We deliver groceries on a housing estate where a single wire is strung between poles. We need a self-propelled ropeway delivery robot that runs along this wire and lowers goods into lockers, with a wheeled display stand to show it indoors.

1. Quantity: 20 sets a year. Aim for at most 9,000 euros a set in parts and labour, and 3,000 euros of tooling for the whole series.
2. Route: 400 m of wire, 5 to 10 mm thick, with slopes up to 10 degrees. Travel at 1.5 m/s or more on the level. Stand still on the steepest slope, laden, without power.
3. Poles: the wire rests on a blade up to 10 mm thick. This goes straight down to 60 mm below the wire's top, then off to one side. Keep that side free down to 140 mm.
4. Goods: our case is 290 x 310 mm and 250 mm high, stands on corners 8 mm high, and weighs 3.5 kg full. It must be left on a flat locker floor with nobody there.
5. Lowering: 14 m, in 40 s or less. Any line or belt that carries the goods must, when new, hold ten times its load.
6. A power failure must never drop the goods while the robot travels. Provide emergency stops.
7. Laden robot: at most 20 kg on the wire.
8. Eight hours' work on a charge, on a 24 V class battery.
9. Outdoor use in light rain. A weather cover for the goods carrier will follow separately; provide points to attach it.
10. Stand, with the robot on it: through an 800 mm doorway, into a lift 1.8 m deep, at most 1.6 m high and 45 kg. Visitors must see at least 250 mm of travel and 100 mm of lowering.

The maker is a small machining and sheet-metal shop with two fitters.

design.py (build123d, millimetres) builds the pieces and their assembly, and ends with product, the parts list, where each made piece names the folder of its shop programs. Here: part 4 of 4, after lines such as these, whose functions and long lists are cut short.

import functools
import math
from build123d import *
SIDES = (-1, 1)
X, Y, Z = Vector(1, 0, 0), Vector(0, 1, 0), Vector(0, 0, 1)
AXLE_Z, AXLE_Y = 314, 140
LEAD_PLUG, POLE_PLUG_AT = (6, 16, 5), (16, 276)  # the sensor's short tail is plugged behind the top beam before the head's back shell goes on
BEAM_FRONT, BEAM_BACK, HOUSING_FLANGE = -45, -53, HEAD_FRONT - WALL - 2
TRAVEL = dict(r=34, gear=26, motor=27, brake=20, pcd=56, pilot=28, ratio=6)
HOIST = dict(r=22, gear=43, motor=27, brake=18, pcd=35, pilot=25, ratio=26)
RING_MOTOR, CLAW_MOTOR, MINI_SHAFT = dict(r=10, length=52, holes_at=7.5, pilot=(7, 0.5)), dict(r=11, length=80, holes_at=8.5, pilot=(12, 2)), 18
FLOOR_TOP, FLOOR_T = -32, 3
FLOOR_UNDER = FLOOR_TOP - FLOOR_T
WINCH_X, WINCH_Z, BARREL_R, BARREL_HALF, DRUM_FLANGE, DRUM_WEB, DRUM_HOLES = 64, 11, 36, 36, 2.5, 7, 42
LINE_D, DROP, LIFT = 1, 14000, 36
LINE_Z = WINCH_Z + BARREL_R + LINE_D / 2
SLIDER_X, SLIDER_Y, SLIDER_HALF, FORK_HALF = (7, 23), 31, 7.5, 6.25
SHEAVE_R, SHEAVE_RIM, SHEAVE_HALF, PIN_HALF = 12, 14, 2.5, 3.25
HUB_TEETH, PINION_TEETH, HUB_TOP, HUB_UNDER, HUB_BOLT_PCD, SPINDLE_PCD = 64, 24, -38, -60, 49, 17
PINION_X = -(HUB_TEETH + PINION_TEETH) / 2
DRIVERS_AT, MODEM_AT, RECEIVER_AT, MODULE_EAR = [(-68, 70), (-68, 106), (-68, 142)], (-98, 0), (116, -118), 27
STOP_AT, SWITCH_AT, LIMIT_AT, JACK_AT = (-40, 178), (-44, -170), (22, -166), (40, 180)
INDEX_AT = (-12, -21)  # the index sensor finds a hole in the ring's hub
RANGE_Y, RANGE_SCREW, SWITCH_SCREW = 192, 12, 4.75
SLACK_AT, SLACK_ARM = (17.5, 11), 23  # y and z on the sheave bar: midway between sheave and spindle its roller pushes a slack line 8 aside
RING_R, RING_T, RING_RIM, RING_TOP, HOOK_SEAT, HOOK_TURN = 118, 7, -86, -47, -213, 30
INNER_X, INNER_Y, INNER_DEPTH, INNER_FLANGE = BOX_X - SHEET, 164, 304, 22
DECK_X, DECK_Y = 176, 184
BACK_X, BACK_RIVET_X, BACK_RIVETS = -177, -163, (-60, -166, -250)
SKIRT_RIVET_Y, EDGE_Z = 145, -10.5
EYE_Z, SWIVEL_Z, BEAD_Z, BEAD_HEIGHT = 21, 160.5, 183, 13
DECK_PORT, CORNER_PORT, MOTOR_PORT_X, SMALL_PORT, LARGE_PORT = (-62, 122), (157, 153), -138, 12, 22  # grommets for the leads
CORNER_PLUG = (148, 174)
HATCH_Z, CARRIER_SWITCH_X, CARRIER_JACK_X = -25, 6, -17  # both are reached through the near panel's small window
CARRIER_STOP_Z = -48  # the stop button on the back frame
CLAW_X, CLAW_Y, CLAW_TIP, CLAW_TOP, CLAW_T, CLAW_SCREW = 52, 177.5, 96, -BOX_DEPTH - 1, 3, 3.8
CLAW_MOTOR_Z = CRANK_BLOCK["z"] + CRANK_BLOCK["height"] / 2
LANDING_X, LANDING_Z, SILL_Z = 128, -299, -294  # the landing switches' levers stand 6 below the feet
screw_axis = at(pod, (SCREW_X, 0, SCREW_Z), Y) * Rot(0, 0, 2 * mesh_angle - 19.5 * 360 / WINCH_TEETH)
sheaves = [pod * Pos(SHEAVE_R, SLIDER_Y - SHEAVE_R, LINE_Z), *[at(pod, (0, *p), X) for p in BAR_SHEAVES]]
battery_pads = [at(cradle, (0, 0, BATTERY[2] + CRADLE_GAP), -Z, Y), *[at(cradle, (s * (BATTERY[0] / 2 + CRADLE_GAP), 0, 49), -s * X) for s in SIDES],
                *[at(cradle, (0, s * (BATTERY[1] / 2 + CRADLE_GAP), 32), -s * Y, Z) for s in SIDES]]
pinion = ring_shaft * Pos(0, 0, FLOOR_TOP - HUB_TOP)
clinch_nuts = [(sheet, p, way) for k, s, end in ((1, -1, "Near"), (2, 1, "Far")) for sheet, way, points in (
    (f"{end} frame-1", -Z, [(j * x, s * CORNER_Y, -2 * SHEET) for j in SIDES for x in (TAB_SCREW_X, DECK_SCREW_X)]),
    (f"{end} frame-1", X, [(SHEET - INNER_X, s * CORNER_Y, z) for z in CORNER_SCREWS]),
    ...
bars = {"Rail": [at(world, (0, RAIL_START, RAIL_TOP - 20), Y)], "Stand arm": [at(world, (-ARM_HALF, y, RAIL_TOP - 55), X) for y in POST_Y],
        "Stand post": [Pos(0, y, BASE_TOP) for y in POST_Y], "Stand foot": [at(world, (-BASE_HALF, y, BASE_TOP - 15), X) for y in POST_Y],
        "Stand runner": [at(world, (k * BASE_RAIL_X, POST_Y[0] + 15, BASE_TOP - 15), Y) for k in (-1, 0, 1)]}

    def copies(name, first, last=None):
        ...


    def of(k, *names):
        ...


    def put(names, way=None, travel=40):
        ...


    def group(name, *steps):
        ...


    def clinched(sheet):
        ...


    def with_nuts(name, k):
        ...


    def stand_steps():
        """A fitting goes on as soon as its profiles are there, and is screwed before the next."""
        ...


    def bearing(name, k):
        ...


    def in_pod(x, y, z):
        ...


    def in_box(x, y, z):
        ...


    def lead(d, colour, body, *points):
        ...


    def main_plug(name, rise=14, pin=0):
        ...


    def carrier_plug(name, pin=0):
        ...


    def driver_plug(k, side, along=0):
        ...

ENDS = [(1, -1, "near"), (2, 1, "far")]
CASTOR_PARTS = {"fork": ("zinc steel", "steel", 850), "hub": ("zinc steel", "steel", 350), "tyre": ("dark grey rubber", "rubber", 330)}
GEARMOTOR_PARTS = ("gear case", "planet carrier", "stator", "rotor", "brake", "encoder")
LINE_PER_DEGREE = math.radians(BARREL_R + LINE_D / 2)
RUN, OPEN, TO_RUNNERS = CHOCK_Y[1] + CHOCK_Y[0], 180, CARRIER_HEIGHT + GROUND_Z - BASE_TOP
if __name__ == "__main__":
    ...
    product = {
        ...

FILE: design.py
        # Pod: the 25 V pack feeds the main board through the main switch; the charging socket lies on the pack's protection board.
        #   25 V drive rail, 20 A, 25 A fuse: through a 30 A stop relay, precharged and sensed, to the three drivers and the ring's converter. Both travel motors at
        #   their drivers' limit of 2.2 N m give 270 W, 16 A from a low pack. Each driver runs one motor by its phase cable, and its brake and encoder by the thinner one.
        #   12 V, 1 A, from the drive rail: the ring motor's bridge, the index sensor, and the transmitter whose signal holds the carrier's relay in.
        #   The stop button and the radio stop's contact lie in the relay's coil: either takes the power from all six drives, and the three brakes fall.
        #   Logic, on its own 3 A fuse. 5 V, 1 A: modem, stop receiver, range sensors, pole sensor, top limit. 3.3 V, 0.2 A: controller, CAN, ring encoder, slack-line switch.
        # Carrier: its own 11 V pack with charging socket, switch and 3 A fuse, which feeds the LED strip, through a transistor that the controller turns on only for lowering, and a 5 A relay to the two bridges of the claw motors, 1 A each.
        #   The carrier's stop button and the receiver for the pod's signal lie in that relay's coil; the controller reports the button to the pod, which then drops its own relay.
        #   3.3 V: controller, radio, inertial unit, encoders, four landing switches.
        # The leads are plugged at the boards, and held by cable ties on frames and deck; the ties are not drawn
        "cables": [
            {"d": LINE_D, "finish": "light grey plastic", "through": [
                ["slider", in_pod(WINCH_X - 8, SLIDER_Y, LINE_Z), [-1, 0, 0]],
                *[[body, list((place * Pos(SHEAVE_R, 0)).position), list(place.y_axis.direction * sense)]
                  for body, sheave, sense, wrap in zip(("slider", "robot", "robot"), sheaves, (1, 1, -1), (90, 180, 90))
                  for place in (sheave * Rot(0, 0, 90 + sense * turn) for turn in range(0, wrap + 1, 45))],
                ["robot", in_pod(0, 0, HUB_UNDER - 2), [0, 0, -1]], ["carrier", in_box(0, 0, BEAD_Z + 8), [0, 0, -1]]]},
            lead(4, "red", "robot", (-8, 85, 8), (-9, 76, 12), (-14, 68, 32), (-17, 52, 49), (-17, 30, 49), (-17, -50, 49), (-28, -110, 44), (-46, -156, 26), (-48, -170, 6), (-48, -170, FLOOR_TOP + 26)),
            lead(4, "red", "robot", *main_plug("battery", 38, -3.6), (8, -118, 30), (-22, -154, 28), (-39, -170, 6), (-39, -170, FLOOR_TOP + 26)),
            lead(4, "black", "robot", *main_plug("battery", 44, 3.6), (8, -102, 38), (-10, -104, 42), (-18, -90, 42), (-17, -50, 42), (-17, 30, 42), (-17, 50, 41), (-18, 62, 22), (-15, 72, 0), (-13, 85, -6)),
            lead(3, "black", "robot", (68, 157, 0), (68, 168, 0), (54, 180, 0), (*JACK_AT, -12), (*JACK_AT, FLOOR_TOP + 12)),
            *[lead(4.5, "red", "robot", *main_plug(name, 22), (-92 + 7 * k, -50, 14 + 7 * k), (-92 + 7 * k, DRIVERS_AT[k][1] - 28, 14 + 7 * k), *driver_plug(k, -1, -8)[::-1])
              for k, name in enumerate(("near drive", "far drive", "hoist drive"))],
            lead(3, "green", "robot", *main_plug("bus", 24), (-102, -70, 18), (-102, 62, 16), *driver_plug(0, -1, 4)[::-1]),
            *[lead(3, "green", "robot", *driver_plug(k, -1, 11), (-92, DRIVERS_AT[k][1] + 26, 8), *driver_plug(k + 1, -1, 4)[::-1]) for k in (0, 1)],
            *[cable for k, s, _ in ENDS for cable in (
                lead(5, "black", "robot", *driver_plug(k - 1, 1, -8), (-62, 46 + 14 * k, 14 + 8 * k), (-70, 40, 22 + 9 * k), (-66, 6 + 12 * s, 56), (-62, s * 14, 100), (-78, s * 14, 151),
                     (-96, s * 18, 200), (-96, s * 34, 270), (-93, s * 62, 308), (-93, s * 88, AXLE_Z), (-93, s * (AXLE_Y - TRAVEL["r"] - 5), AXLE_Z)),
                lead(4, "grey", "robot", *driver_plug(k - 1, 1, 8), (-58, 56 + 18 * k, 24 + 8 * k), (-74, 46, 41 + 5 * k), (-72, 8 + 16 * s, 62), (-72, s * 24, 100), (-86, s * 24, 151),
                     (-106, s * 26, 200), (-110, s * 44, 270), (-114, s * 78, 308), (-128, s * 108, AXLE_Z), (-130, s * (AXLE_Y - 21), AXLE_Z)))],
            lead(5, "black", "robot", *driver_plug(2, 1, -8), (-42, 116, 42), (-20, 70, 56), (-17, 40, 56), (-17, -60, 56), (6, -112, 48), (16, -140, 20), (27, -154, WINCH_Z), (WINCH_X - HOIST["r"] - 5, -154, WINCH_Z)),
            lead(4, "grey", "robot", *driver_plug(2, 1, 8), (-42, 130, 48), (-13, 70, 57), (-10, 40, 58), (-10, -60, 58), (12, -112, 54), (20, -172, 22), (32, -189, WINCH_Z), (WINCH_X - 21, -189, WINCH_Z)),
            lead(3, "grey", "robot", *main_plug("pole", 30), (-84, -80, 36), (-72, -40, 46), (-56, -6, 66), (-56, 0, 105), (-72, 0, 151), (-88, 0, 200), (-72, -12, 256),
                 (-57, -4, 275), (BEAM_BACK - 2.5, POLE_PLUG_AT[0] - LEAD_PLUG[1] / 2, POLE_PLUG_AT[1])),
            lead(2, "grey", "robot", (BEAM_BACK - 2.5, POLE_PLUG_AT[0] + LEAD_PLUG[1] / 2, POLE_PLUG_AT[1]), (-57, 31, 279), (-60, 35, 294), (-60, 44, 298), (-58, 55, 299), (-58, 59, 306)),
            lead(3, "yellow", "robot", *main_plug("ring motor", 30), (-18, -98, 18), (-32, -60, 8), (-32, -34, 8), (-34, -22, 18), (-39, -9, 32), (PINION_X, 0, 28), (PINION_X, 0, FLOOR_TOP + RING_MOTOR["length"])),
            lead(3, "grey", "robot", *main_plug("modem", 18), (-108, -90, 6), (-108, -32, 4), (-98, -14, -10), (-98, -14, FLOOR_TOP + 14)),
            lead(2, "white", "robot", *main_plug("slack", 20), (-14, -104, 4), (-28, -58, 4), (-28, -30, 4), (-22, 14, -8), (-8, 30, -8), (0, 31, 3), (0, 26, 11), (0, SLACK_AT[0] + 3, SLACK_AT[1])),
            lead(3, "grey", "robot", *main_plug("index", 26), (-10, -108, 11), (-25, -60, 9), (-25, -36, 9), (-19, -25, 5), (-13, -21, -2), (*INDEX_AT, HUB_TOP + 30.6)),
            lead(3, "red", "robot", *main_plug("stop", 30), (-110, -110, 25), (-112, 130, 25), (-66, 172, 28), (*STOP_AT, 12), (*STOP_AT, FLOOR_UNDER + 32)),
            lead(3, "red", "robot", *main_plug("radio stop", 12), (36, -114, -14), (64, -121, -20), (96, -131, -10), (RECEIVER_AT[0], RECEIVER_AT[1] - 14, -9),
                 (RECEIVER_AT[0], RECEIVER_AT[1] - 14, FLOOR_TOP + 14)),
            lead(3, "grey", "robot", *main_plug("top limit"), (7, -153, -2), (*LIMIT_AT, -11), (*LIMIT_AT, FLOOR_TOP + 14)),
            lead(3, "grey", "robot", *main_plug("near range"), (-20, -156, -2), (-6, -176, -8), (-6, 6 - RANGE_Y, -8)),
            lead(3, "grey", "robot", *main_plug("far range", 26), (-116, -110, 16), (-118, 130, 16), (-70, 164, 22), (-26, 167, 6), (-6, 176, -10), (-6, RANGE_Y - 6, -10)),
            lead(2.5, "red", "carrier", *carrier_plug("battery", -1.25), (-34, -4, 32), (-44, -70, 32), (-56, -104, 20), (-60, -116, 4), (-60, -116, -8), (-40, -114, -28), (-4, -120, -30),
                 (CARRIER_SWITCH_X - 4, 26 - INNER_Y, HATCH_Z - 4)),
            lead(3, "black", "carrier", (38, -88, 10), (36, -100, 10), (10, -108, 14), (-46, -118, 14), (-58, -126, 4), (-58, -126, -8), (-40, -128, -24), (-20, -138, HATCH_Z),
                 (CARRIER_JACK_X, 12 - INNER_Y, HATCH_Z)),
            lead(2.5, "red", "carrier", (58, -88, 10), (56, -104, 8), (20, -114, 8), (-46, -112, 10), (-60, -122, 3), (-60, -122, -8), (-36, -118, -20), (4, -118, -22),
                 (CARRIER_SWITCH_X + 4, 26 - INNER_Y, HATCH_Z)),
            lead(2, "red", "carrier", *carrier_plug("stop"), (-34, 60, 24), (-50, 104, 16), (-56, 118, 4), (-56, 119, -6), (-70, 96, -16), (-118, 20, -40), (-132, 0, CARRIER_STOP_Z),
                 (BACK_X + 32, 0, CARRIER_STOP_Z)),
            lead(2.5, "black", "carrier", *carrier_plug("battery", 1.25), (-12, 30, 31), (24, 16, 30), (40, -30, 27), (40, -84, 27), (42, -99, 20), (46, -97, 11), (48, -88, 10)),
            lead(2, "red", "carrier", *carrier_plug("lamps"), (-34, -40, 22), (-50, -104, 16), (-56, -118, 4), (-56, -120, -6), (-38, -130, -15), (0, -131, -16), (100, -131, -17), (140, -146, -17), (157, -150, -8), (158.5, -151.5, 3),
                 (170, -148, 8), (180, -144, 2), (179, -134, -9), (DECK_X + 1, -125, EDGE_Z)),
            *[lead(3, "yellow", "carrier", *carrier_plug(f"{end} motor"), (-52, s * 66, 24), (-62, s * 106, 17), (-65, s * 119, 3), (-66, s * 121, -8), (-84, s * 128, HATCH_Z), (-126, s * 140, HATCH_Z),
                   (MOTOR_PORT_X, s * 156, HATCH_Z), (MOTOR_PORT_X, s * 168, HATCH_Z), (-124, s * CLAW_Y, -32), (-40, s * CLAW_Y, -42), (-4, s * CLAW_Y, -62), (0, s * CLAW_Y, -110),
                   (0, s * CLAW_Y, CLAW_MOTOR_Z + CLAW_MOTOR["length"])) for _, s, end in ENDS],
            *[cable for _, s, end in ENDS for i in SIDES for colour in ["white" if i == s else "red"] for cable in (
                lead(2, colour, "carrier", *carrier_plug(f"{end} landing"), (-66 + 2 * i, s * 56, 21), (-66 + 3 * i, s * 108, 20), (-64 + 2 * i, s * 126, 4), (-64 + 2 * i, s * 127, -6),
                     (-64 + 30 * i, s * 132, -12), (i * 100, s * 134, -13), (i * 144, s * 150, -13), (i * 156, s * 152, -6), (i * 156, s * 154, 3), (i * 151, s * 161, 5),
                     (i * CORNER_PLUG[0], s * (CORNER_PLUG[1] - LEAD_PLUG[1] / 2), 2.5)),
                lead(2, colour, "carrier", (i * CORNER_PLUG[0], s * (CORNER_PLUG[1] + LEAD_PLUG[1] / 2), 2.5), (i * 147, s * 187, 0), (i * 146, s * 186, -16),
                     (i * 160, s * 178, -50), (i * 160, s * 172, -262), (i * 148, s * 169, LANDING_Z), (i * (LANDING_X + 10), s * 169, LANDING_Z - 2)))],
        ],
        "order": [
            *[with_nuts(name, k + 1) for name, places in bars.items() for k in range(len(places))],
            *[group(f"Castor-{k}", put([f"Castor {part}-{k}" for part in CASTOR_PARTS])) for k in range(1, 5)],
            *stand_steps(),
            put("Rail cap-1", -Y), put(copies("Stand cap", 1, 4), -X), put(copies("Stand cap", 5, 8), X),
            *[group(f"{end} axle", put(f"Bearing housing-{k}"), put(bearing("Axle", 2 * k - 1), -X, 60), put(f"Outer spacer-{k}", -X, 50), put(f"Axle seal-{k}", X),
                    put(f"Axle-{k}", X, 90), put(f"Inner spacer-{k}", -X, 70), put(bearing("Axle", 2 * k), -X), put(f"Axle nut-{k}", -X)) for k, _, end in ENDS],
            group("head", put("Top beam-1"), put("@near axle", X), put("@far axle", X),
                  *[put([f"Travel {part}-{k}" for part in GEARMOTOR_PARTS], -X) for k in (1, 2)], put(copies("Drive screw", 1, 8), X, 70),
                  put(copies("Head gasket", 1, 2), X, 70), put("Lead plug-1", -X)),
            group("drum", put("Drum shaft-1"), put("Drum key-1", X), put("Drum-1", Y, 120), put("Drum spacer-1", Y, 70), {"put": ["Wound line-1"], "in_place": "wound"}, put("Shoulder screw-5", -Y)),
            *[group(f"sheave {k}", put(f"Sheave-{k}"), put(bearing("Sheave", k), place.z_axis.direction), put(f"Sheave pin-{k}", place.z_axis.direction)) for k, place in enumerate(sheaves, 1)],
            group("level wind", put("Slider-1"), put("@sheave 1", -Y), put("Sheave dowel-1", Z), put("Lead screw-1", -Y, 60)),
            group("sheave bar", put("Sheave bar-1"), *[step for k in (2, 3) for step in (put(f"@sheave {k}", X), put(f"Sheave screw-{k - 1}", X))],
                  put(copies("Sheave dowel", 2, 3), X), put("Slack switch-1", X), put(copies("Microswitch screw", 1, 2), X)),
            group("pinch roller", put("Roller core-1"), put("Roller sleeve-1", Y, 80)),
            group("drum and roller", put("@drum"), put("@pinch roller", X)),  # the roller lies between the flanges, so the two go in together
            *[group(f"{end} cheek", put(f"Side frame-{k}"), put(bearing("Drum", k), -s * Y), put(bearing("Wind", k), -s * Y), put(f"Beam dowel-{k}", X)) for k, s, end in ENDS],
            group("hoist drive", put("Motor plate-1"), put([f"Hoist {part}-1" for part in GEARMOTOR_PARTS], -Y), put(copies("Hoist screw", 1, 4), Y)),
            group("winch", put("@near cheek"), put("Frame grommet-1", -Y), put(copies("Motor pillar", 1, 3), -Y), put(copies("Plate screw", 1, 3), Y),
                  put(copies("Tie rod", 1, 5), Y), put(copies("Tie screw", 1, 5), -Y), put("@sheave bar", Z, 60), put("Sheave bar screw-1", Z),
                  put("@drum and roller", Y, 100), put("@level wind", Y, 100),
                  put("@far cheek", Y), put(copies("Tie screw", 6, 10), Y), put("Sheave bar screw-2", Z), put("Winch gear-1", Y), put("Winch gear-2", Y), put("Set screw-1", X),
                  put("Set screw-2", screw_axis.x_axis.direction), put("Drum key-2", X, 8), put("Coupling-1", -Y),
                  put("@hoist drive", -Y, 60), put(copies("Plate screw", 4, 6), -Y), put(copies("Coupling screw", 1, 2), X)),
            group("ring bearing", put("Spindle-1"), put("Line eye-1", Z), put("Line eye-2", -Z), put(bearing("Ring", 1), Z), put(bearing("Ring", 2), Z), put("Ring hub-1", Z), put("Spindle spacer-1", Z)),
            *[group(f"{end} wheel", put(f"Wheel-{k}"), {"put": [f"Tread-{k}"], "in_place": "poured"}) for k, _, end in ENDS],
            group("cradle", put("Battery cradle-1"), *[put(f"Battery pad-{k}", pad.z_axis.direction, 10) for k, pad in enumerate(battery_pads, 1)]),
            group("back shell", put("Back shell-1"), put(copies("Insert", 1, 4), -Z), put(copies("Window", 1, 2), X, 170)),
            group("front shell", put("Front shell-1"), put(copies("Insert", 5, 8), -Z)),
            group("robot", put("Chassis plate-1"), put(copies("Standoff", 1, 4), -Z), put("@ring bearing", -Z), put(copies("Spindle screw", 1, 3), Z),
                  put(of(1, "Ring motor", "Ring motor shaft"), Z), put(copies("Gearmotor screw", 1, 2), -Z), put("Ring pinion-1", -Z), put("Set screw-3", pinion.x_axis.direction),
                  put("Index sensor-1", Z), put("Index nut-1", Z), put("Main board-1", Z), put(copies("Board screw", 1, 4), Z), put("@winch", Z, 80), put(copies("Frame screw", 1, 6), -Z),
                  put("Stop button-1", -Z), put("Button nut-1", Z),
                  put(of(1, "Battery", "Modem", "Stop receiver", "Main switch", "Top limit sensor", "Charging socket") + copies("Motor driver", 1, 3) + copies("Range sensor", 1, 2), Z, 80),
                  put("@cradle", Z, 80), put(copies("Module screw", 1, 14), Z), put(copies("Panel nut", 1, 3) + copies("Sensor screw", 1, 4), -Z),
                  put("@head", X, 120), put(copies("Beam screw", 1, 4), X),
                  put("@back shell", -X, 200), put("@front shell", X, 220), put(copies("Shell screw", 1, 8), -Z), put("Belly cover-1", -Z, 60), put(copies("Belly screw", 1, 4), -Z),
                  put("Hook ring-1", -Z), put(copies("Ring screw", 1, 4), -Z),
                  put("Head front shell-1", X, 120), put(copies("Head screw", 1, 4), X), put("Pole sensor-1", Z), put("Head back shell-1", -X, 100), put(copies("Head screw", 5, 6), -X, 100),
                  put("@near wheel", X, 70), put("@far wheel", X, 70), put(copies("Wheel screw", 1, 16), X)),
            {"put": ["@robot"], "path": [[0, 0, 60], [-250, 0, 0]]},
            *map(clinched, dict.fromkeys(sheet for sheet, _, _ in clinch_nuts)),
            *[step for k, s, end in ENDS for step in (
                group(f"{end} claw drive", put(f"Crank block-{k}"), put(copies("Block dowel", 4 * k - 3, 4 * k - 2), -s * Y), put(f"Crank bush-{k}", -Z),
                      put(of(k, "Claw motor", "Claw motor shaft"), Z), put(copies("Claw motor screw", 2 * k - 1, 2 * k), -Z), put(f"Crank-{k}", -Z),
                      put(f"Crank screw-{k}", Y), put(f"Stop screw-{k}", -X)),
                group(f"{end} claw bearing", put(f"Claw block-{k}"), put(copies("Block dowel", 4 * k - 1, 4 * k), -s * Y), put(f"Claw bush-{k}", Z), put(f"Claw pin-{k}", Z),
                      put(f"Link-{k}", Z), put(f"Shoulder screw-{k + 2}", Z)),
                group(f"{end} end", put(f"@{end.title()} frame-1"), put(f"Small grommet-{k}", s * Y), put(f"Spine-{k}", -s * Y), put(copies("Spine screw", 4 * k - 3, 4 * k), s * Y),
                      put(f"Stop pin-{k}", s * Y), put(f"@{end} claw drive", s * Y), put(copies("Block screw", 4 * k - 3, 4 * k - 2), -s * Y),
                      put(f"@{end} claw bearing", s * Y), put(copies("Block screw", 4 * k - 1, 4 * k), -s * Y), put(f"Shoulder screw-{k}", -Z),
                      put(f"{end.title()} claw-1", -Z), put(copies("Claw screw", 2 * k - 1, 2 * k), -Z),
                      put(copies("Microswitch", 2 * k - 1, 2 * k), s * Y), put(copies("Microswitch screw", 4 * k - 1, 4 * k + 2), s * Y),
                      put(copies("Microswitch nut", 4 * k - 3, 4 * k), -s * Y), put(f"@{end.title()} arm-1", -s * Y), put(copies("Cross screw", 2 * k - 1, 2 * k), -s * Y),
                      put(f"{end.title()} case stop-1", -s * Y), put(copies("Rivet", 2 * k + 7, 2 * k + 8), s * Y)))],
            *[group(f"foot rail {k}", put(f"@Foot rail-{k}"), *[step for n in (2 * k - 1, 2 * k) for step in (put(f"Foot-{n}", -Z), put(f"Foot bolt-{n}", Z))]) for k in (1, 2)],
            group("cross plate", put("Cross plate-1"), put("@Case pad-1", -X), put(copies("Cross screw", 5, 6), Z)),
            group("lid", put("Lid-1"), put(copies("Lid pane", 1, 2), -Z, 60), put(["Post collar-1", *copies("Handle collar", 1, 2)], Z)),
            group("deck", put("@Deck-1"), put(copies("Standoff", 5, 8), -Z), put("Skirt-1", -Z), put(copies("Rivet", 7, 8), X), put("LED strip-1", X),
                  put(copies("Small grommet", 3, 6) + copies("Large grommet", 1, 2) + copies("Lead plug", 2, 5), Z),
                  put("Lift bar-1", -Z), put(copies("Bar screw", 1, 4), Z), put(["Carrier battery-1", "Carrier board-1"], Z), put(copies("Strap", 1, 2), Z),
                  put(copies("Strap screw", 1, 4) + copies("Board screw", 5, 8), Z), put("@lid", Z, 60), put(copies("Lid screw", 1, 8), Z),
                  put("Post-1", Z, 60), put("Lift screw-1", -Z), put("Eye bolt-1", Z), {"put": ["Swivel-1"], "in_place": "opened"}, put("Stop bead-1", Z)),
            group("carrier", put("Back frame-1"), put("@near end", -Y), put("@far end", Y), put(copies("Rivet", 1, 3), -Y), put(copies("Rivet", 4, 6), Y),
                  put("Stop button-2", -X), put("Button nut-2", X), put("Main switch-2", Y), put("Panel nut-4", -Y), put("Carrier socket-1", Y), put("Socket nut-1", -Y),
                  put("@cross plate", X, 60), put(copies("Cross screw", 7, 10), X), put("@deck", Z, 60), put(copies("Deck screw", 1, 4), Z),
                  put("End panel-1", -Y), put("End panel-2", Y), put(copies("Deck screw", 5, 8), Z), put(copies("Corner screw", 1, 4), -X), put(copies("Corner screw", 5, 8), X),
                  put("@foot rail 1", -Z), put("@foot rail 2", -Z), put(copies("Foot screw", 1, 2), -Y), put(copies("Foot screw", 3, 4), Y),
                  put(copies("Fairing mount", 1, 2), X), put(copies("Mount screw", 1, 2), X)),
            *[step for (k, s, _), handle in zip(ENDS, ("Red handle-1", "Grey handle-1")) for step in (put(handle, Z), put(f"End washer-{k}", s * Y), put(f"End screw-{k}", s * Y))],
            {"put": ["@carrier"], "path": [[0, 0, -60], [400, 0, 0]]},
            {"put": copies("Lift screw", 2, 3), "path": [[0, 0, -70], [400, 0, 0]]},
        ],
        "show": [
            {"move": {"travel": 220}, "seconds": 1},
            {"move": {"drum": -LIFT / LINE_PER_DEGREE}, "seconds": 0.4},
            {"move": {"hook ring": HOOK_TURN}, "seconds": 0.6},
            {"move": {"drum": TO_RUNNERS / LINE_PER_DEGREE}, "seconds": 0.8},
            {"move": {"near crank": OPEN, "far crank": OPEN}, "seconds": 2},
            {"move": {"drum": -LIFT / LINE_PER_DEGREE}, "seconds": 0.7},
            {"move": {"hook ring": 0, "near crank": 0, "far crank": 0}, "seconds": 2},
            {"move": {"drum": 0}, "seconds": 0.3},
            {"move": {"travel": 0}, "seconds": 1},
        ],
        "spec": {"grams": 38000, "volts": 25.2, "watts": 25, "run_hours": 8},
    }
